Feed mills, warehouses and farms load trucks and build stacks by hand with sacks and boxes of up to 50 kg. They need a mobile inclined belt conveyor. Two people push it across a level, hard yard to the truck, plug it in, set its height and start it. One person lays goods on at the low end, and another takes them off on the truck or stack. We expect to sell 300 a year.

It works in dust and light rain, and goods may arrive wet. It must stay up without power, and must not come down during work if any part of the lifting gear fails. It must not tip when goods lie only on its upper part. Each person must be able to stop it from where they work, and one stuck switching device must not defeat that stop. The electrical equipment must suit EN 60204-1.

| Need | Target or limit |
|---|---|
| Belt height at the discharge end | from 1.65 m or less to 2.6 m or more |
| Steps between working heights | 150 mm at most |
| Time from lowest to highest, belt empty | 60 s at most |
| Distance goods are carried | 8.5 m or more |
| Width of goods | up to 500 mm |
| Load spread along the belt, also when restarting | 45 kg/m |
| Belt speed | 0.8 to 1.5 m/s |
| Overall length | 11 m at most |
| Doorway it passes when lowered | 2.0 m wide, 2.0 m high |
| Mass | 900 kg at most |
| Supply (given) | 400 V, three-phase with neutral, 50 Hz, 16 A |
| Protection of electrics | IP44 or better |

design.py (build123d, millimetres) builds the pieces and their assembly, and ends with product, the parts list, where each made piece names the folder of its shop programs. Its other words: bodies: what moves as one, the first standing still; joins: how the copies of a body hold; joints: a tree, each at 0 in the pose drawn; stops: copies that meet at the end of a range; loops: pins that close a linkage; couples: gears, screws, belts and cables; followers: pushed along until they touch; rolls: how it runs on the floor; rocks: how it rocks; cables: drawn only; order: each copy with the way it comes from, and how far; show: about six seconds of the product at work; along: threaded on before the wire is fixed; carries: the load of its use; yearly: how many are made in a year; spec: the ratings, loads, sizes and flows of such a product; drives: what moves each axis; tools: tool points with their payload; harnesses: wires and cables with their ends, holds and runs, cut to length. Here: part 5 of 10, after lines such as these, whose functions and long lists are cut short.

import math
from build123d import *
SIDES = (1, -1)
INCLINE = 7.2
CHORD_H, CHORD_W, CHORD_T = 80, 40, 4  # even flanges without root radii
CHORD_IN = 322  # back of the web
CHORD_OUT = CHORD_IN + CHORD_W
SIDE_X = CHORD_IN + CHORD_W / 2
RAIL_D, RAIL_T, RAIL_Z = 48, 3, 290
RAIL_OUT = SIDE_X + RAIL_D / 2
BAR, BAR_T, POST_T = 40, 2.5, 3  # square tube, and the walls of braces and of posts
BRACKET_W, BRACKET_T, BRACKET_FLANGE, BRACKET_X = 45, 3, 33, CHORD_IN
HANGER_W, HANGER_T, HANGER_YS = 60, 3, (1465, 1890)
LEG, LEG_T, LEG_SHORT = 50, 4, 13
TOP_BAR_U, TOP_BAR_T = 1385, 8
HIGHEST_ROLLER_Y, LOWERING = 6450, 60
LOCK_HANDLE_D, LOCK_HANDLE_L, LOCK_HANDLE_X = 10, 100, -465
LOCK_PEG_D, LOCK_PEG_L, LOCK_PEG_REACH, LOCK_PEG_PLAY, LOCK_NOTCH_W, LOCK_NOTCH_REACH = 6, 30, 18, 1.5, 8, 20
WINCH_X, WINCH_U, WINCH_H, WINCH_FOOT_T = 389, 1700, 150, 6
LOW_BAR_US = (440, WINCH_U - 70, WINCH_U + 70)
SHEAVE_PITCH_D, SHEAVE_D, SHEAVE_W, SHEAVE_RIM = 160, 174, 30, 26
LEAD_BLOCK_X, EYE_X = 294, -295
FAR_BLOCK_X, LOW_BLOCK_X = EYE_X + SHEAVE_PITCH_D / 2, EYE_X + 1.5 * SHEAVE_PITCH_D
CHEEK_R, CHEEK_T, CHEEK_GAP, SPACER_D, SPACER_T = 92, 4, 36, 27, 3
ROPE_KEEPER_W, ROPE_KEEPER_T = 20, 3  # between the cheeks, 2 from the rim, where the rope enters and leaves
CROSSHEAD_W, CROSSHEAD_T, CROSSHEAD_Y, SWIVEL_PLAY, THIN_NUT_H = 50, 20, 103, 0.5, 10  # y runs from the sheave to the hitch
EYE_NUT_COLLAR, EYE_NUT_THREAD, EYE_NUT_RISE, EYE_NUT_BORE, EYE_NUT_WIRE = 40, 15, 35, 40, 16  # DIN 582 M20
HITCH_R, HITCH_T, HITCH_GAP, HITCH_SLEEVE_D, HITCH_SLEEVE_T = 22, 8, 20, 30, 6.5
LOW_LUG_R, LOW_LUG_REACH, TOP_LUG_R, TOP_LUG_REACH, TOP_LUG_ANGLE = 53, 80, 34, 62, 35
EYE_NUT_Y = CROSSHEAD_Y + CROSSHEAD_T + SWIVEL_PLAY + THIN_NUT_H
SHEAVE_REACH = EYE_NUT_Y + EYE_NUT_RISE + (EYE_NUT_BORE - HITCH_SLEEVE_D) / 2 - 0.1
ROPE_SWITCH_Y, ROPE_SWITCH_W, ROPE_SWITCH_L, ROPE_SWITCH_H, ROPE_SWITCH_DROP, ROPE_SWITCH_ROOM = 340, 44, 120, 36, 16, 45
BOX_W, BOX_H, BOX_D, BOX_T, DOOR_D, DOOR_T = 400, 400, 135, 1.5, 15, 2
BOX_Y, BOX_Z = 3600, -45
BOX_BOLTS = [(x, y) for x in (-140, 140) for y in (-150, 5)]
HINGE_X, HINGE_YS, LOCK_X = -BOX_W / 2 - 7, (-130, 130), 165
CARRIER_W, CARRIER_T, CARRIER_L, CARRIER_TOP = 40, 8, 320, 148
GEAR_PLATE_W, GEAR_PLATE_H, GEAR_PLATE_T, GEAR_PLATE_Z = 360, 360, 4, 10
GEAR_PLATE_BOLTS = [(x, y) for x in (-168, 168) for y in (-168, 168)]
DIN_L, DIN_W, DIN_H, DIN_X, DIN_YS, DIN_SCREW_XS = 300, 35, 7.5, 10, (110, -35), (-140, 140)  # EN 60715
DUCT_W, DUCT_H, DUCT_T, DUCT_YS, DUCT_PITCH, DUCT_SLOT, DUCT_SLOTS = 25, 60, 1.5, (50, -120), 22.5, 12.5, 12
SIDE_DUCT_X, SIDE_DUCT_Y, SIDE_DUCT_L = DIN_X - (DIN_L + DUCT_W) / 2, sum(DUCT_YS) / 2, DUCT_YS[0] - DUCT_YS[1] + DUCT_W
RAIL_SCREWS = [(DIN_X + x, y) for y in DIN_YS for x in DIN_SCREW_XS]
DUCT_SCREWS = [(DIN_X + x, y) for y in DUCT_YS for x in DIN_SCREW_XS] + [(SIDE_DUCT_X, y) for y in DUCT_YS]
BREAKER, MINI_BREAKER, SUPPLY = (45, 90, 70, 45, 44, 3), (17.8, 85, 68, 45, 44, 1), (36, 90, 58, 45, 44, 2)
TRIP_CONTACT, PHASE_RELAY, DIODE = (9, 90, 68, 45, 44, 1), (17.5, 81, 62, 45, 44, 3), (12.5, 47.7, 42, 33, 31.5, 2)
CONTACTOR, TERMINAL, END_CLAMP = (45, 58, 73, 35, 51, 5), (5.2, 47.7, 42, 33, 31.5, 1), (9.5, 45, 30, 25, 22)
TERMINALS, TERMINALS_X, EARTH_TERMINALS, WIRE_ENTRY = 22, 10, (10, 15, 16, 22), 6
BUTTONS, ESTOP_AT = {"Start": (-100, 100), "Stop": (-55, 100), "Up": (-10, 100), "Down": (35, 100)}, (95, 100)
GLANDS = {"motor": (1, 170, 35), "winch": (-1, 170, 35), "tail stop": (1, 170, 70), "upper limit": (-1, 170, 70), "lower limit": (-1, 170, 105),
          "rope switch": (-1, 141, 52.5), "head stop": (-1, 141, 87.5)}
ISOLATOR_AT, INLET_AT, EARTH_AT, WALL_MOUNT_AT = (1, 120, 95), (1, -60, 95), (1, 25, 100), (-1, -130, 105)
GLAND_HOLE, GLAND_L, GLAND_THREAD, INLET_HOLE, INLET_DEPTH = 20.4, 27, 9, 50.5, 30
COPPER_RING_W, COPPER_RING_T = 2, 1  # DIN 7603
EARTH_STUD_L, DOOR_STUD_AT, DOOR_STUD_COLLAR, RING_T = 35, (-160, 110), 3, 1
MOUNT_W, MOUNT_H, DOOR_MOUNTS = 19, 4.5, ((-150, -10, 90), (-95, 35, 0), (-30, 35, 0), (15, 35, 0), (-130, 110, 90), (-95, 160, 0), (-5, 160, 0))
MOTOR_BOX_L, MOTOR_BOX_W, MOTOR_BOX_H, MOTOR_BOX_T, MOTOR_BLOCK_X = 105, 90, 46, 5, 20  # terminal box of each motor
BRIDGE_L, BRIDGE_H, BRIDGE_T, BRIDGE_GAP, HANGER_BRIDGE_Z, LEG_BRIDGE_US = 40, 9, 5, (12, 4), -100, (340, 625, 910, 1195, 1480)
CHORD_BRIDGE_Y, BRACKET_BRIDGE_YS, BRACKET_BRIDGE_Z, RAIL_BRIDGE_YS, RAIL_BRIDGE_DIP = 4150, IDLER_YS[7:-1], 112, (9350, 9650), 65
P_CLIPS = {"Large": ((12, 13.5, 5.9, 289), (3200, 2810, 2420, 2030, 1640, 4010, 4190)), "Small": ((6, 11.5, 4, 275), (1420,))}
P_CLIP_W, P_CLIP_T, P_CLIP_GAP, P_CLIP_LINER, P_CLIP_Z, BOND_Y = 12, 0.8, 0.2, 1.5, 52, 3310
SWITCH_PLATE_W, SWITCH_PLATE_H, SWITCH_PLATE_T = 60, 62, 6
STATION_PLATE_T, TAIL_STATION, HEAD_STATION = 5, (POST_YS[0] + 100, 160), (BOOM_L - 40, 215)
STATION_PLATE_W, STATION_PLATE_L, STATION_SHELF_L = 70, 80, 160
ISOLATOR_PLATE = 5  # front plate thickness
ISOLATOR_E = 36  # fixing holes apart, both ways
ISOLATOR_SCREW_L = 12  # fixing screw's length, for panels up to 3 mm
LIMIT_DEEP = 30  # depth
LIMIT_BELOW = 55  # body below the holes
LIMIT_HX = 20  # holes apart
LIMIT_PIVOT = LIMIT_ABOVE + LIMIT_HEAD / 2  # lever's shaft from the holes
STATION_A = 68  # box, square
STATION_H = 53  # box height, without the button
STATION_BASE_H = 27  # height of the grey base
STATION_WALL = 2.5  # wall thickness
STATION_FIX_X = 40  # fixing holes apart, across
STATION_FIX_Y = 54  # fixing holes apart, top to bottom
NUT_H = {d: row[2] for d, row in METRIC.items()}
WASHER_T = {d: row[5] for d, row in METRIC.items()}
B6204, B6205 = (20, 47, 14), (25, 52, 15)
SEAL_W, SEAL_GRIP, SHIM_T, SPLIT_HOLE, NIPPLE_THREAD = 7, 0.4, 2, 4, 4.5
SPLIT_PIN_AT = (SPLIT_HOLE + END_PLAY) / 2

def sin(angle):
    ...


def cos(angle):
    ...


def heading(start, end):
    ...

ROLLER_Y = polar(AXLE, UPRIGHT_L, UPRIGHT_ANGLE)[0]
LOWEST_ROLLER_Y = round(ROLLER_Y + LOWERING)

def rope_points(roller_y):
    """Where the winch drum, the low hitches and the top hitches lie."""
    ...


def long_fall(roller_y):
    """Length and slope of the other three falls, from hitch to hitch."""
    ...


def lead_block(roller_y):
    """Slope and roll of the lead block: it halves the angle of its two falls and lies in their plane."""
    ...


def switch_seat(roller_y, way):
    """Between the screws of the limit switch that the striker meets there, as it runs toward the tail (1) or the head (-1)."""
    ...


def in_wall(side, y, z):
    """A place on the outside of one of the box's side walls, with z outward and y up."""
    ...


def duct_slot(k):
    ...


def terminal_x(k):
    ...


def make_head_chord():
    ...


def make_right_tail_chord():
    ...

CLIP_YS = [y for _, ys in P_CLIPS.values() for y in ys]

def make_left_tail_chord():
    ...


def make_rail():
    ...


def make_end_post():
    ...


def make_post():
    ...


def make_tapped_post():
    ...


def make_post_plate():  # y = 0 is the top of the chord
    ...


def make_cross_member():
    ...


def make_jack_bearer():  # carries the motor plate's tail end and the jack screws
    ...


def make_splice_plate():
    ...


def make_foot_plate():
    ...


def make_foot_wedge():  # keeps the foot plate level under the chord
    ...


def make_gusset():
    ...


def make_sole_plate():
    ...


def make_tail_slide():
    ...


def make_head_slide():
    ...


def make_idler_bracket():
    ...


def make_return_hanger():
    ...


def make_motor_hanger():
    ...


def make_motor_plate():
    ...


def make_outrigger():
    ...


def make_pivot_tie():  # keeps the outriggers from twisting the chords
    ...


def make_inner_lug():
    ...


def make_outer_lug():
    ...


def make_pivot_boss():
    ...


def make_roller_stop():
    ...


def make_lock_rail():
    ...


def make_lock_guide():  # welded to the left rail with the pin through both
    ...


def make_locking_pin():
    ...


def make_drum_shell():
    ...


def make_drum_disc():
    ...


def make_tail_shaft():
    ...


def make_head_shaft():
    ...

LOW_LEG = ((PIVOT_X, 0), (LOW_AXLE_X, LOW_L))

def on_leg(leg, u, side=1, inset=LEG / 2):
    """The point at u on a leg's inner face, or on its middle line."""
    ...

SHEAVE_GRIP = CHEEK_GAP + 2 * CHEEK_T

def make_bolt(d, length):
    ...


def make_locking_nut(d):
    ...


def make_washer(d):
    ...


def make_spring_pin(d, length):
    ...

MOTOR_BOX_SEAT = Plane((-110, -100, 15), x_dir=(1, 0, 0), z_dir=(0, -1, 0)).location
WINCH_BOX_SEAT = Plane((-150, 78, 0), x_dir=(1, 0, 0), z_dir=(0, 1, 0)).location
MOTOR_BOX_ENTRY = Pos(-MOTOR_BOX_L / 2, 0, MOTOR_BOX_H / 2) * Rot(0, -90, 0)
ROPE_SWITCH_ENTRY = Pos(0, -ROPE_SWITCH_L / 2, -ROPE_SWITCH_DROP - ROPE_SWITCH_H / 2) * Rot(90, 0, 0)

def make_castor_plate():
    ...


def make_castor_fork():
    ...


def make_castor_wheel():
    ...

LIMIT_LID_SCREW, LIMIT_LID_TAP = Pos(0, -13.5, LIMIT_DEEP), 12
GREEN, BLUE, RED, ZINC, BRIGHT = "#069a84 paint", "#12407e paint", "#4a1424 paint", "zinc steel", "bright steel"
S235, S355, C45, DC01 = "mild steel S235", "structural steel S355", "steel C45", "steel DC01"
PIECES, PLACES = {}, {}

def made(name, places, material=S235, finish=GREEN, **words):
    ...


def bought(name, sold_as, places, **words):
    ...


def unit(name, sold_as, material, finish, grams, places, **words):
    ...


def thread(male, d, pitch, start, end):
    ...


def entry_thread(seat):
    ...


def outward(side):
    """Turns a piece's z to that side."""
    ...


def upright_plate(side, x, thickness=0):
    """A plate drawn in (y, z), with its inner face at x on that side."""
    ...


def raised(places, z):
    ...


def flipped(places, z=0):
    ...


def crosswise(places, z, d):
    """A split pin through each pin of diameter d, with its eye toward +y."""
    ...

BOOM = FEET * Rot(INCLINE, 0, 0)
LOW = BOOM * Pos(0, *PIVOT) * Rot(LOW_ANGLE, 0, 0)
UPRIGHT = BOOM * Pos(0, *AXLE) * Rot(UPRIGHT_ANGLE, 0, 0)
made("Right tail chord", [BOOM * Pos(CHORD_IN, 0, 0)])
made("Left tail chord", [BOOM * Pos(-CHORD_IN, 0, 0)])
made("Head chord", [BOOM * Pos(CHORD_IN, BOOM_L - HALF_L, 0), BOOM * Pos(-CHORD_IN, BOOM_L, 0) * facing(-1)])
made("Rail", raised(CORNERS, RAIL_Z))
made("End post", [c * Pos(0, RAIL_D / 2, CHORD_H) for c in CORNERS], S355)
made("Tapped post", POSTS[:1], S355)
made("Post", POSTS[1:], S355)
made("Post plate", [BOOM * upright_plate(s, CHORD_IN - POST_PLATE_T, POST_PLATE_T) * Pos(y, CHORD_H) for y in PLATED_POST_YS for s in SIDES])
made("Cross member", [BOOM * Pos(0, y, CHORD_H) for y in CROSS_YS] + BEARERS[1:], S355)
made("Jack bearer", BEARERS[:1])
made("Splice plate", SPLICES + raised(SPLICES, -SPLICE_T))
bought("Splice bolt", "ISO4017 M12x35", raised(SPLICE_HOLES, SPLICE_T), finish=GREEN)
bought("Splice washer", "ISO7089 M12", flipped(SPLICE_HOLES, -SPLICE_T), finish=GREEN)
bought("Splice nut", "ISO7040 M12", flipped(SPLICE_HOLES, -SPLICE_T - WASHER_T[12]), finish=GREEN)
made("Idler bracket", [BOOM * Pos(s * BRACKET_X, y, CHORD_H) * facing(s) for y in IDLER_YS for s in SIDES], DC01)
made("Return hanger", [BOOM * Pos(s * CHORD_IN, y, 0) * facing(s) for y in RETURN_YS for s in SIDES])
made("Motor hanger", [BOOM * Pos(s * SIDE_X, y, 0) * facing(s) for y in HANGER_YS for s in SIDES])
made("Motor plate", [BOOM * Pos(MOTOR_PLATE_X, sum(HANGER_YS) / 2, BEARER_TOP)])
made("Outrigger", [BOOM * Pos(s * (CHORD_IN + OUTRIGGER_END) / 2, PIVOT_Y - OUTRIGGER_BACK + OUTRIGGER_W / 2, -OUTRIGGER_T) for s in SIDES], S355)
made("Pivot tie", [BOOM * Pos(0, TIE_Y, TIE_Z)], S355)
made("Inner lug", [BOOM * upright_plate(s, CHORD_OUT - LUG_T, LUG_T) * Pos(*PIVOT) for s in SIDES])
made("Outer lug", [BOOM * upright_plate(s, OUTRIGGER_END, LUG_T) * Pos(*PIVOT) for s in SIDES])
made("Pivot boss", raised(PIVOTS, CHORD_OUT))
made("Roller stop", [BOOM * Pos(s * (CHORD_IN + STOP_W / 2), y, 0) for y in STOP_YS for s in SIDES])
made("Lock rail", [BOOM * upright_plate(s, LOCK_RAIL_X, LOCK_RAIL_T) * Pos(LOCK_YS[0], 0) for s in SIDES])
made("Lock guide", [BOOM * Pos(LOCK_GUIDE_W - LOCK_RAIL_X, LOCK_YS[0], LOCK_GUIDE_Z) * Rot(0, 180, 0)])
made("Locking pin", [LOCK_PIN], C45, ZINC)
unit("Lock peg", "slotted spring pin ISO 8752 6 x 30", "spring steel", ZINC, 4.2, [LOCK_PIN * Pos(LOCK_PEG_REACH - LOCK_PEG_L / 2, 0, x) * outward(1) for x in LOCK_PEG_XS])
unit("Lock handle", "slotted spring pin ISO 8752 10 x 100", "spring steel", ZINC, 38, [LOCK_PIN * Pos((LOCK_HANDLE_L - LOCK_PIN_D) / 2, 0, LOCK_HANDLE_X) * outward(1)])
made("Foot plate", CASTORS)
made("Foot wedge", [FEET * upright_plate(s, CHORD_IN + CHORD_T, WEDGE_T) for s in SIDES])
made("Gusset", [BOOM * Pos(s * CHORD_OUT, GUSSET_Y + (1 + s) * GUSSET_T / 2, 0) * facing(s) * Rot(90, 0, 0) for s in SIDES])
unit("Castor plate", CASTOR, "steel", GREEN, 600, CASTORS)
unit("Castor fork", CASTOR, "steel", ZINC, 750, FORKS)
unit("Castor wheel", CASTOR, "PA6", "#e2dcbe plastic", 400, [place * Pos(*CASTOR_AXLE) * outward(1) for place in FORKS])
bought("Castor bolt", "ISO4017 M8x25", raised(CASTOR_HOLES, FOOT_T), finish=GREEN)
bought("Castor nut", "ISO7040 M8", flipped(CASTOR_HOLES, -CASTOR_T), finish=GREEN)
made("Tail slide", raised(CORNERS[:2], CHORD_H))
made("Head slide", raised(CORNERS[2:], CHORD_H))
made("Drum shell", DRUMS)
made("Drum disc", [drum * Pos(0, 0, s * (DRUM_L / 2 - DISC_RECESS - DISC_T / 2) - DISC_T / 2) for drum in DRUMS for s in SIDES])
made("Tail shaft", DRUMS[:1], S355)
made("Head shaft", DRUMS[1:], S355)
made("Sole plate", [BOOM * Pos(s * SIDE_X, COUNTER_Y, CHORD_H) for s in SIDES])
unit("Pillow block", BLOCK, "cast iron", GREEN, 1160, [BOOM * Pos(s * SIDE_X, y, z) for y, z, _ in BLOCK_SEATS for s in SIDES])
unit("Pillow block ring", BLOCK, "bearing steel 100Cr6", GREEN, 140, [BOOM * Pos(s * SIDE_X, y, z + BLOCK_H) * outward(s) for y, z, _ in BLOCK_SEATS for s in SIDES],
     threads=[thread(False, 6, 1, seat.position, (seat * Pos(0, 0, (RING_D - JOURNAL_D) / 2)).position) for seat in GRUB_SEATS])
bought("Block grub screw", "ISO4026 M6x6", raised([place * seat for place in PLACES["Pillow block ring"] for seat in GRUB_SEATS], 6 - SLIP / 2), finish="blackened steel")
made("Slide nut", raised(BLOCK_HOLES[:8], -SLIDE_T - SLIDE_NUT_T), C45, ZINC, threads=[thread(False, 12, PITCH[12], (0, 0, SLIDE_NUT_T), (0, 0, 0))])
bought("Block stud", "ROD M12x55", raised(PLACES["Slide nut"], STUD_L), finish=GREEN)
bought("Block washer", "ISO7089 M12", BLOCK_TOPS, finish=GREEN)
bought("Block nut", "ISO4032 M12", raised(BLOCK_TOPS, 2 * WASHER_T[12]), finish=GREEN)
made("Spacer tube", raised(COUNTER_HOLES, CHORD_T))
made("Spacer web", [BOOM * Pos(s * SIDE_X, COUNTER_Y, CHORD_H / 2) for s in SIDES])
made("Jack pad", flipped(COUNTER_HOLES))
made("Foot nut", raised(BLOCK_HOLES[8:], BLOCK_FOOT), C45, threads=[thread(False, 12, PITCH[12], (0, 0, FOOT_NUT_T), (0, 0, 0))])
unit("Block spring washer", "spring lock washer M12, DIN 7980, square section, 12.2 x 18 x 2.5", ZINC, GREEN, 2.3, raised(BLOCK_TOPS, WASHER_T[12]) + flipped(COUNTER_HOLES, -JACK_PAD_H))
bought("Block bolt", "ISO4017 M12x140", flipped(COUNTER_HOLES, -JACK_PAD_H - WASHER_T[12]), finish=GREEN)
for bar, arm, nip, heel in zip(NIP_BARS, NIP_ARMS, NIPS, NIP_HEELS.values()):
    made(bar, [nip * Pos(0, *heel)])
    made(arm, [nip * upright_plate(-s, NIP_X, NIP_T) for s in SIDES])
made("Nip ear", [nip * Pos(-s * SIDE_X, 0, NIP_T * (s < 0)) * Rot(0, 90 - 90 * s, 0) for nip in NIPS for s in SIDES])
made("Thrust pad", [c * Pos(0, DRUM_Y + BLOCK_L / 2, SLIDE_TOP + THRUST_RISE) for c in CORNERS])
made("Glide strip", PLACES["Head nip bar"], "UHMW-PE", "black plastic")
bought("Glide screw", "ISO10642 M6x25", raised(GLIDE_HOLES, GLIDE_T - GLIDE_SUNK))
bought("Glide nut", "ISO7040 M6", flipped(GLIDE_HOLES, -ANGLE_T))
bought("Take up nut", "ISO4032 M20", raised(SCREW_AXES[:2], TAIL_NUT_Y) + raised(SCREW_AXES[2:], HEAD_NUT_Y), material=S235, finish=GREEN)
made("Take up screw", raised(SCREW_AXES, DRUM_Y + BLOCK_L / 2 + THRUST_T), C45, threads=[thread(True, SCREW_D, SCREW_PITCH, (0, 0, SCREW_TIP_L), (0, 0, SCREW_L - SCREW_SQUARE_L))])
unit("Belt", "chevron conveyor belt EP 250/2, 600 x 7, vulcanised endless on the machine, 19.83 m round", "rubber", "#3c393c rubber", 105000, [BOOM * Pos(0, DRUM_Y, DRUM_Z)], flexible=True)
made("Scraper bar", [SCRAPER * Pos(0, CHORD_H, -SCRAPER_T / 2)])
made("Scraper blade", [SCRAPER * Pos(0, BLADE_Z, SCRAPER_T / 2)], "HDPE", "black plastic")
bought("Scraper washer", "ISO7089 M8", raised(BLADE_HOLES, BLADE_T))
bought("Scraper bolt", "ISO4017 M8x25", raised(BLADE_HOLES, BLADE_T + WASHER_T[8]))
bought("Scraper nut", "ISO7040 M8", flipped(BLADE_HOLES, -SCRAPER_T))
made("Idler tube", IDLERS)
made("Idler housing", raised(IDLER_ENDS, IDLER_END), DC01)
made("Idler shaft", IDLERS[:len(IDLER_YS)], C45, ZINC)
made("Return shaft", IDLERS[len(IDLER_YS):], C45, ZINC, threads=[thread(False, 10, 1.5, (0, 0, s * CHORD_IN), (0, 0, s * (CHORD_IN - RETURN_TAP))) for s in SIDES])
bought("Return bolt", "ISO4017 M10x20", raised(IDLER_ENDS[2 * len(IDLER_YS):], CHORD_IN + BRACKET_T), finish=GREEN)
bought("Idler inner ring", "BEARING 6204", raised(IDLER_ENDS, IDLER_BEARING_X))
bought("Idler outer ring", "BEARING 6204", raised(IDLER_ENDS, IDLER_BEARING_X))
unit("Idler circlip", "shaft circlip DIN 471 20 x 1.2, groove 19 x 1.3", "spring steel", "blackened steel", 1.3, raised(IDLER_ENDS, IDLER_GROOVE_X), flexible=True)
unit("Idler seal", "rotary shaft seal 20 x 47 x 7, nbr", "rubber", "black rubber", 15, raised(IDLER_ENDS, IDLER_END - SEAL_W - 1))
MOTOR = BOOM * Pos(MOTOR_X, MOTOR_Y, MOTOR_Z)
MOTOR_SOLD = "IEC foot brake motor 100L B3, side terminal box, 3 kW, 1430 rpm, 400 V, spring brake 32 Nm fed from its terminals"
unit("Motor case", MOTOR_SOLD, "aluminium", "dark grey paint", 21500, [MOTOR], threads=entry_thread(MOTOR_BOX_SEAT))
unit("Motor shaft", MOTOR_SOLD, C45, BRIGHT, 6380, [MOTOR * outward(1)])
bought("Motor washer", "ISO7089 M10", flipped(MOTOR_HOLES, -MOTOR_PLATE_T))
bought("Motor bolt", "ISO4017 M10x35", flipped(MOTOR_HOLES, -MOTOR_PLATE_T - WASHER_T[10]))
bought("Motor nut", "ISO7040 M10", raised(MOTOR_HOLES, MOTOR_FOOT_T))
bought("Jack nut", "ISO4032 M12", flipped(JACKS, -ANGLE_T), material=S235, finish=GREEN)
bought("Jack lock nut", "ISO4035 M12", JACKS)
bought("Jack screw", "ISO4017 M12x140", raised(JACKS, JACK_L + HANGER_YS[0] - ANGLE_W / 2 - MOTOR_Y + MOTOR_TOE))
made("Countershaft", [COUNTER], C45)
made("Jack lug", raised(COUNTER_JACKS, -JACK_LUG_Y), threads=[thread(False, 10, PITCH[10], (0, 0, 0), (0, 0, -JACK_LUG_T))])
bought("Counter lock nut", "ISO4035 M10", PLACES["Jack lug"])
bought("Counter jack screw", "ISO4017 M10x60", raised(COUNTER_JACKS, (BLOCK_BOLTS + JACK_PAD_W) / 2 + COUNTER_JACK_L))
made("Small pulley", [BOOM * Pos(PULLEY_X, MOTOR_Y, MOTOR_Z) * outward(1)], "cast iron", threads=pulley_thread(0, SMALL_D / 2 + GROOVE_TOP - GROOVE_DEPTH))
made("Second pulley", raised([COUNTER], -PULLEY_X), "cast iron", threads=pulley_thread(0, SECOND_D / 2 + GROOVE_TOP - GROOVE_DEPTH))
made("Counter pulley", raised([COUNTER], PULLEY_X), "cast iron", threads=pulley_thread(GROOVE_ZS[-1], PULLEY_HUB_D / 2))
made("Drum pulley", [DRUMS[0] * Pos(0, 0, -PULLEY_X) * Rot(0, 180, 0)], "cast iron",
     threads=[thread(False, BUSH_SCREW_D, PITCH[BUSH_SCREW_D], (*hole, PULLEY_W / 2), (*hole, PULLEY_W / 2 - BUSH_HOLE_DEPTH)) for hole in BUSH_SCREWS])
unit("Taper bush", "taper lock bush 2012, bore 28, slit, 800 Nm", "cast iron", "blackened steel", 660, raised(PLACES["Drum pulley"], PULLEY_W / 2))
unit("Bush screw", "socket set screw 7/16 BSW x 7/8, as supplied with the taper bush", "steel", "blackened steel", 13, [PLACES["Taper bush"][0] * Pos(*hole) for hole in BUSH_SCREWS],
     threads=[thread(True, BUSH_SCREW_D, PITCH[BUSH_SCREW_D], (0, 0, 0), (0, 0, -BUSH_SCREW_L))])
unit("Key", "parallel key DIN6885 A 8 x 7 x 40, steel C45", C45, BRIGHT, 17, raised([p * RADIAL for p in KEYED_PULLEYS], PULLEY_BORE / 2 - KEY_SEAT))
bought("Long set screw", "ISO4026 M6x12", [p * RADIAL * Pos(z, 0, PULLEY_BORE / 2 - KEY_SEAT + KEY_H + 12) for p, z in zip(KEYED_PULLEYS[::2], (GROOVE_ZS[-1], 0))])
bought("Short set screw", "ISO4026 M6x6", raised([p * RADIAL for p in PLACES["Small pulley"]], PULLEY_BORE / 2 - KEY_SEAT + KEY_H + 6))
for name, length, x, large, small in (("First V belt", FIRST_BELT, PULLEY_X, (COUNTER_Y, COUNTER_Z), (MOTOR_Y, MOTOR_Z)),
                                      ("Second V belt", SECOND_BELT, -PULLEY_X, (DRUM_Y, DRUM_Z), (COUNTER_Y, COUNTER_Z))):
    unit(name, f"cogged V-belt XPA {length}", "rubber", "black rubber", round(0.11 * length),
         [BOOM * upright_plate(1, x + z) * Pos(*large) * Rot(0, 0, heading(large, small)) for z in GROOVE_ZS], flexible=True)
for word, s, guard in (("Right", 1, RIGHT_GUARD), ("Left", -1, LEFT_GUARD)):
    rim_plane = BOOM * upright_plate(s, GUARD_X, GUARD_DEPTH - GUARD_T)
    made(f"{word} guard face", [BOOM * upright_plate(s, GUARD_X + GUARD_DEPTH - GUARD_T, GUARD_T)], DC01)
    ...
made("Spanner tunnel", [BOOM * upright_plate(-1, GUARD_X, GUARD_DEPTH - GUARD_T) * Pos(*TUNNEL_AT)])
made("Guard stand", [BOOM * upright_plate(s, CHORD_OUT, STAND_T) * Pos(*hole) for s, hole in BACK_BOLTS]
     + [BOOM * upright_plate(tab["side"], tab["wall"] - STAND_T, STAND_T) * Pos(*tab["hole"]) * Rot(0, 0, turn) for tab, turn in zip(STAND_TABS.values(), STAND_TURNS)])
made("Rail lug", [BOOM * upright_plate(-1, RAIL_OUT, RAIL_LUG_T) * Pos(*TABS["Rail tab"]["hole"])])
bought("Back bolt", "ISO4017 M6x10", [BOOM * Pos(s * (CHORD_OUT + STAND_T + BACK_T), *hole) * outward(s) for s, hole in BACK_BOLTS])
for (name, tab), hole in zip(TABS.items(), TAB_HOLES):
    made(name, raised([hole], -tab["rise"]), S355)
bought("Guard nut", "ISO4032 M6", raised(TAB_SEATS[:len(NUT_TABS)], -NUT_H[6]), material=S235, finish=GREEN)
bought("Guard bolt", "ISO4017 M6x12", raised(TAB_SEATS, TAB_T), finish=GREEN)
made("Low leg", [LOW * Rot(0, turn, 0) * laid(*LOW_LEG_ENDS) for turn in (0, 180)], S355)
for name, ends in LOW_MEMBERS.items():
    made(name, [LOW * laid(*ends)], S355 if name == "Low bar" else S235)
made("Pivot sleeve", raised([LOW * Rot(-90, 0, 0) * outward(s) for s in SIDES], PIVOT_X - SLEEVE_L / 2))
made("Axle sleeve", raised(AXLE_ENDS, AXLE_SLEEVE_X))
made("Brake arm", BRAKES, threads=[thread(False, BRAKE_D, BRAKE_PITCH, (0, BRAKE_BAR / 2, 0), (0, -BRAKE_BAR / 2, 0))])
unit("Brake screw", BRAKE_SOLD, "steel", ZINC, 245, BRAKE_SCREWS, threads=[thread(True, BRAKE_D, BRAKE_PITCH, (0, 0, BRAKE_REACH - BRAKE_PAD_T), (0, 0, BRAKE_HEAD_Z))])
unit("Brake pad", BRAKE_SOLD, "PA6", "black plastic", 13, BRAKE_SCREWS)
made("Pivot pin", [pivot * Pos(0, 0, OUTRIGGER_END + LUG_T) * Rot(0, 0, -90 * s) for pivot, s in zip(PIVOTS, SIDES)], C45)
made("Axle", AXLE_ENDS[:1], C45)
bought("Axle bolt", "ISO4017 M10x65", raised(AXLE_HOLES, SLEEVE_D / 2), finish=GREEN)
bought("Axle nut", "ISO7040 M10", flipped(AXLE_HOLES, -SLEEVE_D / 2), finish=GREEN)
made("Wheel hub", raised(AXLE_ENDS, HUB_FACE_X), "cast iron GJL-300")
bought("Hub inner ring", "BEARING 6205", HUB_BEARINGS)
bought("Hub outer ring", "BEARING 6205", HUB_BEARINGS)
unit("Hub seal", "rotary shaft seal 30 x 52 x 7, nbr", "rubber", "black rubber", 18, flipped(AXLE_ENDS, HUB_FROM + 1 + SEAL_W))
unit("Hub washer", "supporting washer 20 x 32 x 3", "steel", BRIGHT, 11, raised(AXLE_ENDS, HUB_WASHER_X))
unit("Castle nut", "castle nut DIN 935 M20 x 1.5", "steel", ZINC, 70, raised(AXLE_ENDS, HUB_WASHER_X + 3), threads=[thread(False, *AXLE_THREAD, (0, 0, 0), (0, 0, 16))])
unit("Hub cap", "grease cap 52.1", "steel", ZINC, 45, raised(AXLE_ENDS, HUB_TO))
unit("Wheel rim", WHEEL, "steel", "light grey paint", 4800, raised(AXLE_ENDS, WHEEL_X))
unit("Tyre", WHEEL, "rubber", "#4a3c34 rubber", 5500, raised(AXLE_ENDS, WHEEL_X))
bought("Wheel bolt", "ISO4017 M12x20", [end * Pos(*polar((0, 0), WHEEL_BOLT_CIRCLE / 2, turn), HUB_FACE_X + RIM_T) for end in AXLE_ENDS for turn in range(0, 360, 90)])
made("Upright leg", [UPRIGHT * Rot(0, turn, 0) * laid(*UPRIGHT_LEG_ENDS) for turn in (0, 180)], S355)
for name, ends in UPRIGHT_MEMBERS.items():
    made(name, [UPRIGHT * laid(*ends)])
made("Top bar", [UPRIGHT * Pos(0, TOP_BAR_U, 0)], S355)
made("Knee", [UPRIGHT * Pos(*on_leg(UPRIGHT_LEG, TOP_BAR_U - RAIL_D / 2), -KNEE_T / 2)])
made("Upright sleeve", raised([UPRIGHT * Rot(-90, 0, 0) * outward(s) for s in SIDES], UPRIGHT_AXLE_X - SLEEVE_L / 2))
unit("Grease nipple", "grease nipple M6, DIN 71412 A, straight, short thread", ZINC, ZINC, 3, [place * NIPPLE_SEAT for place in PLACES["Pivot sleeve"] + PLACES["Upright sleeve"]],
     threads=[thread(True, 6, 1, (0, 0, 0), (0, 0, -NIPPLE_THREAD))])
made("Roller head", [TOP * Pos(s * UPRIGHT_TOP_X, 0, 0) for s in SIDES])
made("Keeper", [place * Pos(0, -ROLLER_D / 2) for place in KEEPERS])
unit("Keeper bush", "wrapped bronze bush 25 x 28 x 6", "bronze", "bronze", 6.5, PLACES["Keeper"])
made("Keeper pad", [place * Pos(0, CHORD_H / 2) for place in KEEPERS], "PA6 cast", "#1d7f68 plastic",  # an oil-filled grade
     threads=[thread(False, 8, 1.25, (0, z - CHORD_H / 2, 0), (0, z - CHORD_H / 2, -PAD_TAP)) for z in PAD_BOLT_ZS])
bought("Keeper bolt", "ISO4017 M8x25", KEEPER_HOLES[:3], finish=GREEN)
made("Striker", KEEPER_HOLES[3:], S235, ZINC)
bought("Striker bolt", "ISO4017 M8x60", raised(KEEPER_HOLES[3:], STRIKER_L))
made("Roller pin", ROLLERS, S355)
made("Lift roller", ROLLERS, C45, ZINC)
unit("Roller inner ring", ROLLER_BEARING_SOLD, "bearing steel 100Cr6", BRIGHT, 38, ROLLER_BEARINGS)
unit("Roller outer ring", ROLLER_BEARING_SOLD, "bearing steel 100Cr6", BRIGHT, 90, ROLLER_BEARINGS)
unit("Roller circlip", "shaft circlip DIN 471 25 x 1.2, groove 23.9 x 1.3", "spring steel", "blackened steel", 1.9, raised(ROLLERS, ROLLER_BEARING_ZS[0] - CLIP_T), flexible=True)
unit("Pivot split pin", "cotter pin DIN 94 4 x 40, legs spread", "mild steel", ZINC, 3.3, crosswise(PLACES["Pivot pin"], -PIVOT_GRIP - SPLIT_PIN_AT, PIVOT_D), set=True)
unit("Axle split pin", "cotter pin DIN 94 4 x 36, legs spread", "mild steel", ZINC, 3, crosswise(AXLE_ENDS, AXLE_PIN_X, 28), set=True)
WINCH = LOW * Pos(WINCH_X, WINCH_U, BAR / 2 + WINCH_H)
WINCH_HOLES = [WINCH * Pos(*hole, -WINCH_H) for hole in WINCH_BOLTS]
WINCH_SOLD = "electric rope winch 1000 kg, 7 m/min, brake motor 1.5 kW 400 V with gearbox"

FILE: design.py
unit("Winch case", WINCH_SOLD, "cast iron", BLUE, 26000, [WINCH], threads=entry_thread(WINCH_BOX_SEAT))
unit("Winch drum", WINCH_SOLD, "steel", BLUE, 6000, [WINCH * outward(1)])
made("Bolt sleeve", raised(WINCH_HOLES[::2] + WINCH_HOLES[1::2], -BAR))
bought("Winch bolt", "ISO4017 M10x60", flipped(WINCH_HOLES, -BAR), finish=GREEN)
bought("Winch nut", "ISO7040 M10", raised(WINCH_HOLES, WINCH_FOOT_T))
LOW_LUGS = [LOW * Pos(x, LOW_BAR_US[0], 0) for x in (LOW_BLOCK_X, EYE_X)]
TOP_LUGS = [UPRIGHT * Pos(x, TOP_BAR_U, 0) * Rot(180 - TOP_LUG_ANGLE, 0, 0) for x in (LEAD_BLOCK_X, FAR_BLOCK_X)]
for name, lugs in (("Low lug", LOW_LUGS), ("Top lug", TOP_LUGS)):
    made(name, [place * upright_plate(s, HITCH_GAP / 2, HITCH_T) for place in lugs for s in SIDES])
_, LOW_HITCH, TOP_HITCH = rope_points(ROLLER_Y)
(LEAD_SLOPE, LEAD_ROLL), FALL_SLOPE = lead_block(ROLLER_Y), long_fall(ROLLER_Y)[1]
# The hitches in the rope's order; it pulls toward -y
HITCHES = [BOOM * Pos(x, *hitch) * Rot(slope, 0, turn) for x, hitch, slope, turn in (
    (LEAD_BLOCK_X, TOP_HITCH, LEAD_SLOPE, 0), (LOW_BLOCK_X, LOW_HITCH, FALL_SLOPE, 180), (FAR_BLOCK_X, TOP_HITCH, FALL_SLOPE, 0), (EYE_X, LOW_HITCH, FALL_SLOPE, 180))]
HITCH_SLEEVES = [hitch * outward(1) * Pos(0, 0, -HITCH_GAP / 2) for hitch in HITCHES]
made("Hitch sleeve", HITCH_SLEEVES[:3], S235, ZINC)
made("Eye sleeve", HITCH_SLEEVES[3:], S235, ZINC)
HITCH_AXES = [Pos(hitch.position) * outward(-math.copysign(1, hitch.position.X)) for hitch in HITCHES]  # the bolts go in from the middle
bought("Hitch bolt", "ISO4017 M16x60", raised(HITCH_AXES, HITCH_GAP / 2 + HITCH_T))
bought("Hitch nut", "ISO7040 M16", flipped(HITCH_AXES, -HITCH_GAP / 2 - HITCH_T))
SWIVELS = [hitch * Pos(0, -SHEAVE_REACH, 0) * Rot(-90, 0, 0) for hitch in HITCHES[:3]]
unit("Eye nut", "eye nut DIN 582 M20, 1200 kg, steel C15E, zinc-plated", "forged steel C15E", ZINC, 310, raised(SWIVELS, EYE_NUT_Y),
     threads=[thread(False, 20, 2.5, (0, 0, 0), (0, 0, EYE_NUT_THREAD))])
bought("Swivel nut", "ISO4035 M20", raised(SWIVELS, EYE_NUT_Y - THIN_NUT_H))
bought("Swivel bolt", "ISO4017 M20x45", flipped(SWIVELS, CROSSHEAD_Y - 0.1))
SHEAVES = [hitch * Pos(0, -SHEAVE_REACH, 0) * Rot(0, roll, 0) for hitch, roll in zip(HITCHES, (LEAD_ROLL, 0, 0))]
made("Crosshead", [sheave * Pos(0, CROSSHEAD_Y, 0) * Rot(-90, 0, 0) for sheave in SHEAVES], finish=RED)
made("Block cheek", [sheave * Pos(0, 0, z) for sheave in SHEAVES for z in (CHEEK_GAP / 2, -SHEAVE_GRIP / 2)], finish=RED)
made("Rope keeper", [sheave * Pos(s * (CHEEK_R - ROPE_KEEPER_T / 2), 0, 0) for sheave in SHEAVES for s in SIDES], finish=RED)
made("Sheave", SHEAVES, C45, RED)
SHEAVE_FACES = [face for sheave in SHEAVES for face in (sheave * Pos(0, 0, SHEAVE_W / 2), *flipped([sheave], -SHEAVE_W / 2))]
SHEAVE_BEARING_SOLD = "sealed ball bearing 6204-2RS, 20 x 47 x 14, greased for life"
unit("Sheave inner ring", SHEAVE_BEARING_SOLD, "bearing steel 100Cr6", BRIGHT, 32, raised(SHEAVE_FACES, -B6204[2]))
unit("Sheave outer ring", SHEAVE_BEARING_SOLD, "bearing steel 100Cr6", BRIGHT, 74, raised(SHEAVE_FACES, -B6204[2]))
unit("Sheave shim", "support ring 20 x 28 x 2", "steel", BRIGHT, 5, raised(SHEAVES, -SHIM_T / 2))
made("Sheave spacer", SHEAVE_FACES, S235, ZINC)
made("Sheave pin", raised(SHEAVES, SHEAVE_GRIP / 2), C45, ZINC)
unit("Sheave split pin", "cotter pin DIN 94 4 x 28, legs spread", "mild steel", ZINC, 2.5, crosswise(PLACES["Sheave pin"], -SHEAVE_GRIP - SPLIT_PIN_AT, B6204[0]), set=True)
EYE = HITCHES[3] * Rot(0, 0, 180)
unit("Rope eye", "end of the 8 mm wire rope, with thimble DIN 6899 B, 22 x 35 inside, and pressed ferrule EN 13411-3, 39 kN", "steel", ZINC, 175, [EYE])
ROPE_SWITCH = EYE * Pos(0, ROPE_SWITCH_Y, 0)
ROPE_SWITCH_SOLD = "clamp-on rope load switch for 8 mm rope, one contact opens over 5 kN and one under 0.15 kN, entry M20, IP65"
unit("Rope switch", ROPE_SWITCH_SOLD, "aluminium", "light grey paint", 480, [ROPE_SWITCH],
     threads=[thread(False, 20, 1.5, ROPE_SWITCH_ENTRY.position, (ROPE_SWITCH_ENTRY * Pos(0, 0, -GLAND_THREAD)).position)])
unit("Rope switch lid", ROPE_SWITCH_SOLD, "aluminium", "light grey paint", 11, [ROPE_SWITCH])

# Controls
BOX = BOOM * Pos(-CHORD_OUT - CARRIER_T, BOX_Y, BOX_Z) * Rot(-INCLINE, 0, 0) * Plane((0, 0, 0), x_dir=(0, -1, 0), z_dir=(-1, 0, 0)).location
DOOR = BOX * Pos(0, 0, BOX_D + DOOR_D)
BOX_SOLD = "steel enclosure 400 x 400 x 150, IP65, gasketed door with quarter-turn lock for a double-bit key"
BOX_HOLES = [BOX * Pos(*hole) for hole in BOX_BOLTS]
made("Box carrier", [BOX * Pos(x, CARRIER_TOP, -CARRIER_T) for x, _ in BOX_BOLTS[::2]])
unit("Box case", BOX_SOLD, "steel", "light grey paint", 4800, [BOX], threads=[thread(False, 6, 1, (*hole, GEAR_PLATE_Z), (*hole, BOX_T)) for hole in GEAR_PLATE_BOLTS])
unit("Box door", BOX_SOLD, "steel", "light grey paint", 2850, [DOOR], threads=[thread(True, 6, 1, (*DOOR_STUD_AT, -DOOR_T - DOOR_STUD_COLLAR), (*DOOR_STUD_AT, -DOOR_D))])
unit("Door gasket", BOX_SOLD, "foam", "black rubber", 40, [DOOR], flexible=True)
unit("Box lock", BOX_SOLD, "zinc", "black paint", 60, [DOOR * Pos(LOCK_X, 0)])
unit("Box bolt ring", "flat sealing ring DIN 7603 8 x 12 x 1, copper, for M8", "copper", "copper", 0.55, raised(BOX_HOLES, BOX_T))
bought("Box bolt", "ISO4017 M8x25", raised(BOX_HOLES, BOX_T + COPPER_RING_T))
bought("Box nut", "ISO7040 M8", flipped(BOX_HOLES, -CARRIER_T))
made("Gear plate", raised([BOX], GEAR_PLATE_Z), S235, ZINC)
GEAR = BOX * Pos(0, 0, GEAR_PLATE_Z + GEAR_PLATE_T)
bought("Gear plate bolt", "ISO4017 M6x10", [GEAR * Pos(*hole) for hole in GEAR_PLATE_BOLTS])
unit("DIN rail", "top-hat rail EN 60715 35 x 7.5, 300 long", "steel", ZINC, 100, [GEAR * Pos(DIN_X, y) for y in DIN_YS])
bought("Rail screw", "ISO7045 M4x6", [GEAR * Pos(*hole, 1) for hole in RAIL_SCREWS] + [GEAR * Pos(*hole, DUCT_T) for hole in DUCT_SCREWS])
for name, length, places in (("Long duct", DIN_L, [GEAR * Pos(DIN_X, y) for y in DUCT_YS]), ("Side duct", SIDE_DUCT_L, [GEAR * Pos(SIDE_DUCT_X, SIDE_DUCT_Y) * Rot(0, 0, 90)])):
    sold_as = f"slotted wiring duct 25 x 60 with cover, cut to {length}"
    unit(name, sold_as, "PVC", "grey plastic", round(0.2 * length), places)
    unit(f"{name} cover", sold_as, "PVC", "grey plastic", round(0.065 * length), raised(places, DUCT_H))
TERMINAL_XS = {f"X{k}": terminal_x(k) for k in range(1, TERMINALS + 1)}
EARTH_XS = {f"X{k}": TERMINAL_XS.pop(f"X{k}") for k in EARTH_TERMINALS}

# Sold as, grams, body, rail, and each copy's tag and place on the rail
DEVICES = {"Winch contactor": ("reversing contactor pair 3-pole 9 A with mechanical interlock, 1 NC each, coils 24 V DC", 230, CONTACTOR, 1, {"K3": duct_slot(0), "K2": duct_slot(2)}),
           "Belt contactor": ("contactor 3-pole 9 A with 1 NO auxiliary contact, coil 24 V DC", 230, CONTACTOR, 1, {"K1": duct_slot(4)}),
           "Winch breaker": ("motor protection breaker 3-pole 2.5-4 A 400 V", 280, BREAKER, 1, {"Q2": duct_slot(6)}),
           "Belt breaker": ("motor protection breaker 3-pole 6.3-10 A 400 V", 280, BREAKER, 1, {"Q1": duct_slot(8)}),
           "Trip contact": ("side auxiliary contact 1 NO for the motor protection breaker", 40, TRIP_CONTACT, 1, {"Q1A": duct_slot(8) + (BREAKER[0] + TRIP_CONTACT[0]) / 2}),
           "Control breaker": ("circuit breaker 1-pole C2 230 V", 70, MINI_BREAKER, 1, {"F1": duct_slot(10) - 2.5}),
           "Power supply": ("rail power supply 230 V to 24 V 1.5 A 36 W", 120, SUPPLY, 1, {"G1": duct_slot(11) + 2.5}),
           "Phase relay": ("phase sequence and phase loss relay 3 x 400 V, 1 changeover contact 5 A", 75, PHASE_RELAY, 0, {"K4": duct_slot(9)}),
           "Main contactor": ("contactor 3-pole 16 A AC-3 with 1 NO auxiliary contact, coil 24 V DC", 230, CONTACTOR, 0, {"K0": duct_slot(10.5)}),
           "Diode module": ("diode module 1 A 1000 V, for 35 mm rail", 20, DIODE, 0, {"V1": duct_slot(2)}),
           "Terminal": ("feed-through screw terminal block 2.5 mm2 24 A, for 35 mm rail", 7.3, TERMINAL, 0, TERMINAL_XS),
           "Earth terminal": ("earth terminal block 2.5 mm2, whose foot clamps the 35 mm rail", 10, TERMINAL, 0, EARTH_XS)}
for name, (sold_as, grams, _, rail, xs) in DEVICES.items():
    unit(name, sold_as, "PA6-GF30 V0", "green plastic" if xs is EARTH_XS else "light grey plastic", grams, [GEAR * Pos(x, DIN_YS[rail], DIN_H) for x in xs.values()])
unit("Interlock", DEVICES["Winch contactor"][0], "PA6-GF30 V0", "grey plastic", 15, [GEAR * Pos(duct_slot(1), DIN_YS[1], DIN_H + CONTACTOR[2])])
unit("End clamp", "end stop for 35 mm rail, 9.5 wide", "pa66", "grey plastic", 10,
     [GEAR * Pos(TERMINALS_X + s * (TERMINALS * TERMINAL[0] + END_CLAMP[0]) / 2, DIN_YS[0], DIN_H) for s in SIDES])
ISOLATOR, ISOLATOR_SOLD = [BOX * in_wall(*ISOLATOR_AT)], "rotary main switch-disconnector 0-1, padlockable at 0, 4-pole 16 A 400 V, panel mounting, plate 48 x 48"
ISOLATOR_HOLES = [(x * ISOLATOR_E / 2, y * ISOLATOR_E / 2) for x in SIDES for y in SIDES]
unit("Isolator plate", ISOLATOR_SOLD, "abs", "yellow plastic", 9, ISOLATOR)
unit("Isolator body", ISOLATOR_SOLD, "pa6", "black plastic", 62, [ISOLATOR[0] * Rot(0, 0, 90)],
     threads=[thread(False, 4, 0.7, (*hole, -BOX_T), (*hole, -BOX_T - ISOLATOR_SCREW_L)) for hole in ISOLATOR_HOLES])
unit("Isolator seal", ISOLATOR_SOLD, "rubber", "black rubber", 0.4, ISOLATOR, flexible=True)
unit("Isolator knob", ISOLATOR_SOLD, "pa6", "red plastic", 8, ISOLATOR)
bought("Isolator screw", "ISO7045 M4x12", [ISOLATOR[0] * Pos(*hole, ISOLATOR_PLATE - 2.5) for hole in ISOLATOR_HOLES])
BUTTON_PLACES, BUTTON_SOLD = [DOOR * Pos(*at) for at in BUTTONS.values()], "industrial push button 22 mm, momentary, flush, 1 NO + 1 NC"
unit("Button barrel", BUTTON_SOLD, "pa66", "black plastic", 12, BUTTON_PLACES, threads=[thread(True, 22, 1.5, (0, 0, -1), (0, 0, -14))])
unit("Button nut", BUTTON_SOLD, "pa66", "grey plastic", 3, BUTTON_PLACES, threads=[thread(False, 22, 1.5, (0, 0, -2), (0, 0, -7))])
unit("Button blocks", BUTTON_SOLD, "pa66", "grey plastic", 30, BUTTON_PLACES)
for name, colour, place in zip(BUTTONS, ("green", "red", "white", "black"), BUTTON_PLACES):
    unit(f"{name} button", BUTTON_SOLD, "pc", f"{colour} plastic", 2.5, [place])
ESTOP, ESTOP_SOLD = [DOOR * Pos(*ESTOP_AT)], "emergency stop button 22 mm, 40 mm head, twist release, 1 NC"
unit("Estop body", ESTOP_SOLD, "pa6", "black plastic", 14, ESTOP, threads=[thread(True, 22, 1.5, (0, 0, -13), (0, 0, -0.5))])
unit("Estop head", ESTOP_SOLD, "pa6", "red plastic", 14, ESTOP)
unit("Estop nut", ESTOP_SOLD, "pa6", "grey plastic", 4, ESTOP, threads=[thread(False, 22, 1.5, (0, 0, -8), (0, 0, -2))])
unit("Estop contacts", ESTOP_SOLD, "pa6", "grey plastic", 17, ESTOP)
unit("Button seal", "panel sealing ring for 22 mm buttons", "rubber", "black rubber", 0.13, BUTTON_PLACES + ESTOP, flexible=True)
STATIONS = [BOOM * Pos(-CHORD_OUT - STATION_PLATE_W / 2, *TAIL_STATION), BOOM * Plane((-RAIL_OUT - STATION_PLATE_T, *HEAD_STATION), x_dir=(0, 0, -1), z_dir=(-1, 0, 0)).location]
STATION_SOLD = "emergency stop station 68 x 68, 40 mm head, 1 NC, tapped M20, IP65"
STATION_ENTRIES, STATION_SPARES = ([place * Pos(0, s * STATION_A / 2, STATION_BASE_H / 2) * Rot(-90 * s, 0, 0) for place in STATIONS] for s in SIDES)
for name, place in zip(("Station shelf", "Station plate"), STATIONS):
    made(name, [place * Pos(0, 0, -STATION_PLATE_T) * Rot(0, 0, 90)])
unit("Station base", STATION_SOLD, "abs", "grey plastic", 60, STATIONS,
     threads=[thread(False, 20, 1.5, (0, s * STATION_A / 2, STATION_BASE_H / 2), (0, s * (STATION_A / 2 - STATION_WALL), STATION_BASE_H / 2)) for s in SIDES])
unit("Station contacts", STATION_SOLD, "pa6", "grey plastic", 15, STATIONS)
unit("Station lid", STATION_SOLD, "abs", "yellow plastic", 40, STATIONS)
unit("Station collar", STATION_SOLD, "pa6", "black plastic", 14, STATIONS)
unit("Station head", STATION_SOLD, "pa6", "red plastic", 14, raised(STATIONS, STATION_H))
bought("Station screw", "ISO7045 M4x8", [place * Pos(x * STATION_FIX_X / 2, y * STATION_FIX_Y / 2, STATION_WALL) for place in STATIONS for x in SIDES for y in SIDES])
SWITCH_SEATS = [switch_seat(HIGHEST_ROLLER_Y, 1), switch_seat(LOWEST_ROLLER_Y, -1)]
LIMITS = [BOOM * Plane((-CHORD_OUT - SWITCH_PLATE_T, *seat), x_dir=(0, 0, 1), z_dir=(-1, 0, 0)).location for seat in SWITCH_SEATS]
LIMIT_SOLD = "limit switch EN 50047, adjustable rod lever, 1 NC, screw terminals under a lid, entry M20, 240 V 3 A, IP65"
made("Switch plate", [BOOM * upright_plate(-1, CHORD_OUT, SWITCH_PLATE_T) * Pos(*seat) for seat in SWITCH_SEATS])
unit("Limit switch", LIMIT_SOLD, "PA6-GF30", "red plastic", 85, LIMITS,
     threads=[thread(False, 20, 1.5, (0, -LIMIT_BELOW, LIMIT_DEEP / 2), (0, 9 - LIMIT_BELOW, LIMIT_DEEP / 2)),
              thread(False, 4, 0.7, *[(LIMIT_LID_SCREW * Pos(0, 0, -z)).position for z in (2, LIMIT_LID_TAP)])])
unit("Limit lid", LIMIT_SOLD, "PA6-GF30", "black plastic", 3, LIMITS)
bought("Limit lid screw", "ISO7045 M4x10", [place * LIMIT_LID_SCREW for place in LIMITS])
unit("Limit lever", LIMIT_SOLD, "aluminium", BRIGHT, 13, [place * Pos(0, LIMIT_PIVOT) for place in LIMITS])
bought("Limit screw", "ISO7045 M4x35", [place * Pos(s * LIMIT_HX / 2, 0, LIMIT_DEEP) for place in LIMITS for s in SIDES])
BOX_ENTRIES = {cable: BOX * in_wall(*spot) for cable, spot in GLANDS.items()}
MOTOR_BOXES = [MOTOR * MOTOR_BOX_SEAT, WINCH * WINCH_BOX_SEAT]
FAR_ENTRIES = dict(zip(GLANDS, [*[place * MOTOR_BOX_ENTRY for place in MOTOR_BOXES], STATION_ENTRIES[0], *[place * Pos(0, -LIMIT_BELOW, LIMIT_DEEP / 2) * Rot(90, 0, 0) for place in LIMITS],
                                ROPE_SWITCH * ROPE_SWITCH_ENTRY, STATION_ENTRIES[1]]))
GLAND_KINDS = {"Power gland": ("7 to 13", ("motor", "winch")), "Control gland": ("4 to 9", ("tail stop", "upper limit", "lower limit", "rope switch", "head stop"))}
for name, (grips, cables) in GLAND_KINDS.items():
    unit(name, f"nylon cable gland M20 x 1.5, cable {grips} mm, IP68", "pa6", "light grey plastic", 13, [entries[cable] for cable in cables for entries in (BOX_ENTRIES, FAR_ENTRIES)],
         threads=[thread(True, 20, 1.5, (0, 0, 0), (0, 0, -GLAND_THREAD))])
unit("Gland seal", "entry thread sealing ring for M20 glands", "rubber", "black rubber", 0.14, [place for name in GLAND_KINDS for place in PLACES[name]] + STATION_SPARES,
     flexible=True)
unit("Gland nut", "nylon gland locknut M20 x 1.5", "pa6", "light grey plastic", 2, flipped(BOX_ENTRIES.values(), -BOX_T), threads=[thread(False, 20, 1.5, (0, 0, 0), (0, 0, 6))])
unit("Motor lid", MOTOR_SOLD, "aluminium", "dark grey paint", 130, raised(MOTOR_BOXES[:1], MOTOR_BOX_H))
unit("Winch lid", WINCH_SOLD, "aluminium", BLUE, 130, raised(MOTOR_BOXES[1:], MOTOR_BOX_H))
unit("Blanking plug", "nylon blanking plug M20 x 1.5", "pa6", "light grey plastic", 3, STATION_SPARES, threads=[thread(True, 20, 1.5, (0, 0, 0), (0, 0, -6))])
INLET, INLET_SOLD = [BOX * in_wall(*INLET_AT)], "appliance inlet IEC 60309, 5-pole 16 A 400 V"
unit("Power inlet", INLET_SOLD, "pa6", "red plastic", 150, INLET, threads=[thread(True, 50, 1.5, (0, 0, 0), (0, 0, -14))])
unit("Inlet seal", INLET_SOLD, "rubber", "black rubber", 1.6, INLET, flexible=True)
unit("Inlet nut", "nylon locknut M50 x 1.5", "pa6", "grey plastic", 12, flipped(INLET, -BOX_T), threads=[thread(False, 50, 1.5, (0, 0, 0), (0, 0, 8))])
EARTH = BOX * in_wall(*EARTH_AT)
EARTH_SEATS = raised([EARTH], COPPER_RING_T) + flipped([EARTH], -BOX_T)  # outside and inside


def in_web(y, z):
    """A place in the left chord's channel, with z outward and x up."""
    return BOOM * Plane((-CHORD_IN - CHORD_T, y, z), x_dir=(0, 0, 1), z_dir=(-1, 0, 0)).location


BOND, CLIP_HOLES = in_web(BOND_Y, P_CLIP_Z), [in_web(y, P_CLIP_Z) for y in CLIP_YS]
RING_SEATS = raised(EARTH_SEATS, NUT_H[6]) + flipped([DOOR * Pos(*DOOR_STUD_AT)], -DOOR_T - DOOR_STUD_COLLAR) + raised([BOND], NUT_H[6])
bought("Earth stud", "ROD M6x35", raised([EARTH], (EARTH_STUD_L + COPPER_RING_T - BOX_T) / 2))
unit("Earth stud ring", "flat sealing ring DIN 7603 6 x 10 x 1, copper, for M6", "copper", "copper", 0.43, [EARTH])
unit("Earth washer", "spring lock washer M6, DIN 7980, square section, 6.1 x 9.9 x 1.6", ZINC, ZINC, 0.6, raised(RING_SEATS, RING_T))
bought("Earth nut", "ISO4032 M6", EARTH_SEATS + raised(RING_SEATS, RING_T + WASHER_T[6]) + [BOND])
bought("Earth bolt", "ISO4017 M6x20", flipped([BOND], -CHORD_T))
for size, ((d, screw_x, *_), ys) in P_CLIPS.items():
    sold_as, places = f"P-clip {d} mm, band 12 wide, rubber-lined steel, M5", [in_web(y, P_CLIP_Z - screw_x) for y in ys]
    unit(f"{size} clip band", sold_as, ZINC, ZINC, round(3 + d / 4, 1), places)
    unit(f"{size} clip liner", sold_as, "rubber", "black rubber", round(0.11 * d, 1), places, flexible=True)

bought("Clip bolt", "ISO4017 M5x16", raised(CLIP_HOLES, 2 * P_CLIP_T + P_CLIP_GAP))
bought("Clip nut", "ISO7040 M5", flipped(CLIP_HOLES, -CHORD_T))
TIE_MOUNTS = flipped([BOX * in_wall(*WALL_MOUNT_AT) * Rot(0, 0, 90)], -BOX_T) + flipped([DOOR * Pos(x, y) * Rot(0, 0, turn) for x, y, turn in DOOR_MOUNTS], -DOOR_T)
BRIDGES = [BOOM * Plane((-SIDE_X, HANGER_YS[0] + HANGER_W / 2, HANGER_BRIDGE_Z), x_dir=(0, 0, -1), z_dir=(0, 1, 0)).location,
           *[LOW * Pos(*on_leg(LOW_LEG, u, -1, 0), LEG / 2) * Rot(0, 0, 180 - heading(*LOW_LEG)) for u in LEG_BRIDGE_US],
           BOOM * Pos(-SIDE_X, CHORD_BRIDGE_Y, CHORD_H) * Rot(0, 0, 90),
           *[BOOM * upright_plate(1, -BRACKET_X) * Pos(y, BRACKET_BRIDGE_Z) for y in BRACKET_BRIDGE_YS],
           *[BOOM * Plane((-SIDE_X, y, RAIL_Z), x_dir=(0, 1, 0), z_dir=(-cos(RAIL_BRIDGE_DIP), 0, -sin(RAIL_BRIDGE_DIP))).location * Pos(0, 0, RAIL_D / 2) for y in RAIL_BRIDGE_YS]]
LEG_BRIDGES = range(2, 2 + len(LEG_BRIDGE_US))
BOOM_BRIDGES = range(LEG_BRIDGES.stop, len(BRIDGES) + 1)
made("Tie bridge", [place * Pos(0, BRIDGE_T / 2) * Rot(90, 0, 0) for place in BRIDGES])
unit("Tie mount", "self-adhesive cable tie mount 19 x 19", "pa66", "white plastic", 0.8, TIE_MOUNTS)


def copies(name, piece):
    return [place * piece for place in PLACES[name]]


if __name__ == "__main__":
    assembly = Compound(children=[
        *copies("Right tail chord", make_right_tail_chord()),  # Right tail chord
        *copies("Left tail chord", make_left_tail_chord()),  # Left tail chord
        *copies("Head chord", make_head_chord()),  # Head chord
        *copies("Rail", make_rail()),  # Rail
        *copies("End post", make_end_post()),  # End post
        *copies("Tapped post", make_tapped_post()),  # Tapped post
        *copies("Post", make_post()),  # Post
        *copies("Post plate", make_post_plate()),  # Post plate
        *copies("Cross member", make_cross_member()),  # Cross member
        *copies("Jack bearer", make_jack_bearer()),  # Jack bearer
        *copies("Splice plate", make_splice_plate()),  # Splice plate
        *copies("Splice bolt", make_bolt(12, 35)),  # Splice bolt
        *copies("Splice washer", make_washer(12)),  # Splice washer
        *copies("Splice nut", make_locking_nut(12)),  # Splice nut
        *copies("Idler bracket", make_idler_bracket()),  # Idler bracket
        *copies("Return hanger", make_return_hanger()),  # Return hanger
        *copies("Motor hanger", make_motor_hanger()),  # Motor hanger
        *copies("Motor plate", make_motor_plate()),  # Motor plate
        *copies("Outrigger", make_outrigger()),  # Outrigger
        *copies("Pivot tie", make_pivot_tie()),  # Pivot tie
        *copies("Inner lug", make_inner_lug()),  # Inner lug
        *copies("Outer lug", make_outer_lug()),  # Outer lug
        *copies("Pivot boss", make_pivot_boss()),  # Pivot boss
        *copies("Roller stop", make_roller_stop()),  # Roller stop
        *copies("Lock rail", make_lock_rail()),  # Lock rail
        *copies("Lock guide", make_lock_guide()),  # Lock guide
        *copies("Locking pin", make_locking_pin()),  # Locking pin
        *copies("Lock peg", make_spring_pin(LOCK_PEG_D, LOCK_PEG_L)),  # Lock peg
        *copies("Lock handle", make_spring_pin(LOCK_HANDLE_D, LOCK_HANDLE_L)),  # Lock handle
        *copies("Foot plate", make_foot_plate()),  # Foot plate
        *copies("Foot wedge", make_foot_wedge()),  # Foot wedge
        *copies("Gusset", make_gusset()),  # Gusset
        *copies("Castor plate", make_castor_plate()),  # Castor plate
        *copies("Castor fork", make_castor_fork()),  # Castor fork
        *copies("Castor wheel", make_castor_wheel()),  # Castor wheel
        *copies("Castor bolt", make_bolt(8, 25)),  # Castor bolt
        *copies("Castor nut", make_locking_nut(8)),  # Castor nut
        *copies("Tail slide", make_tail_slide()),  # Tail slide
        *copies("Head slide", make_head_slide()),  # Head slide
        *copies("Drum shell", make_drum_shell()),  # Drum shell
        *copies("Drum disc", make_drum_disc()),  # Drum disc
        *copies("Tail shaft", make_tail_shaft()),  # Tail shaft
        *copies("Head shaft", make_head_shaft()),  # Head shaft
        *copies("Sole plate", make_sole_plate()),  # Sole plate
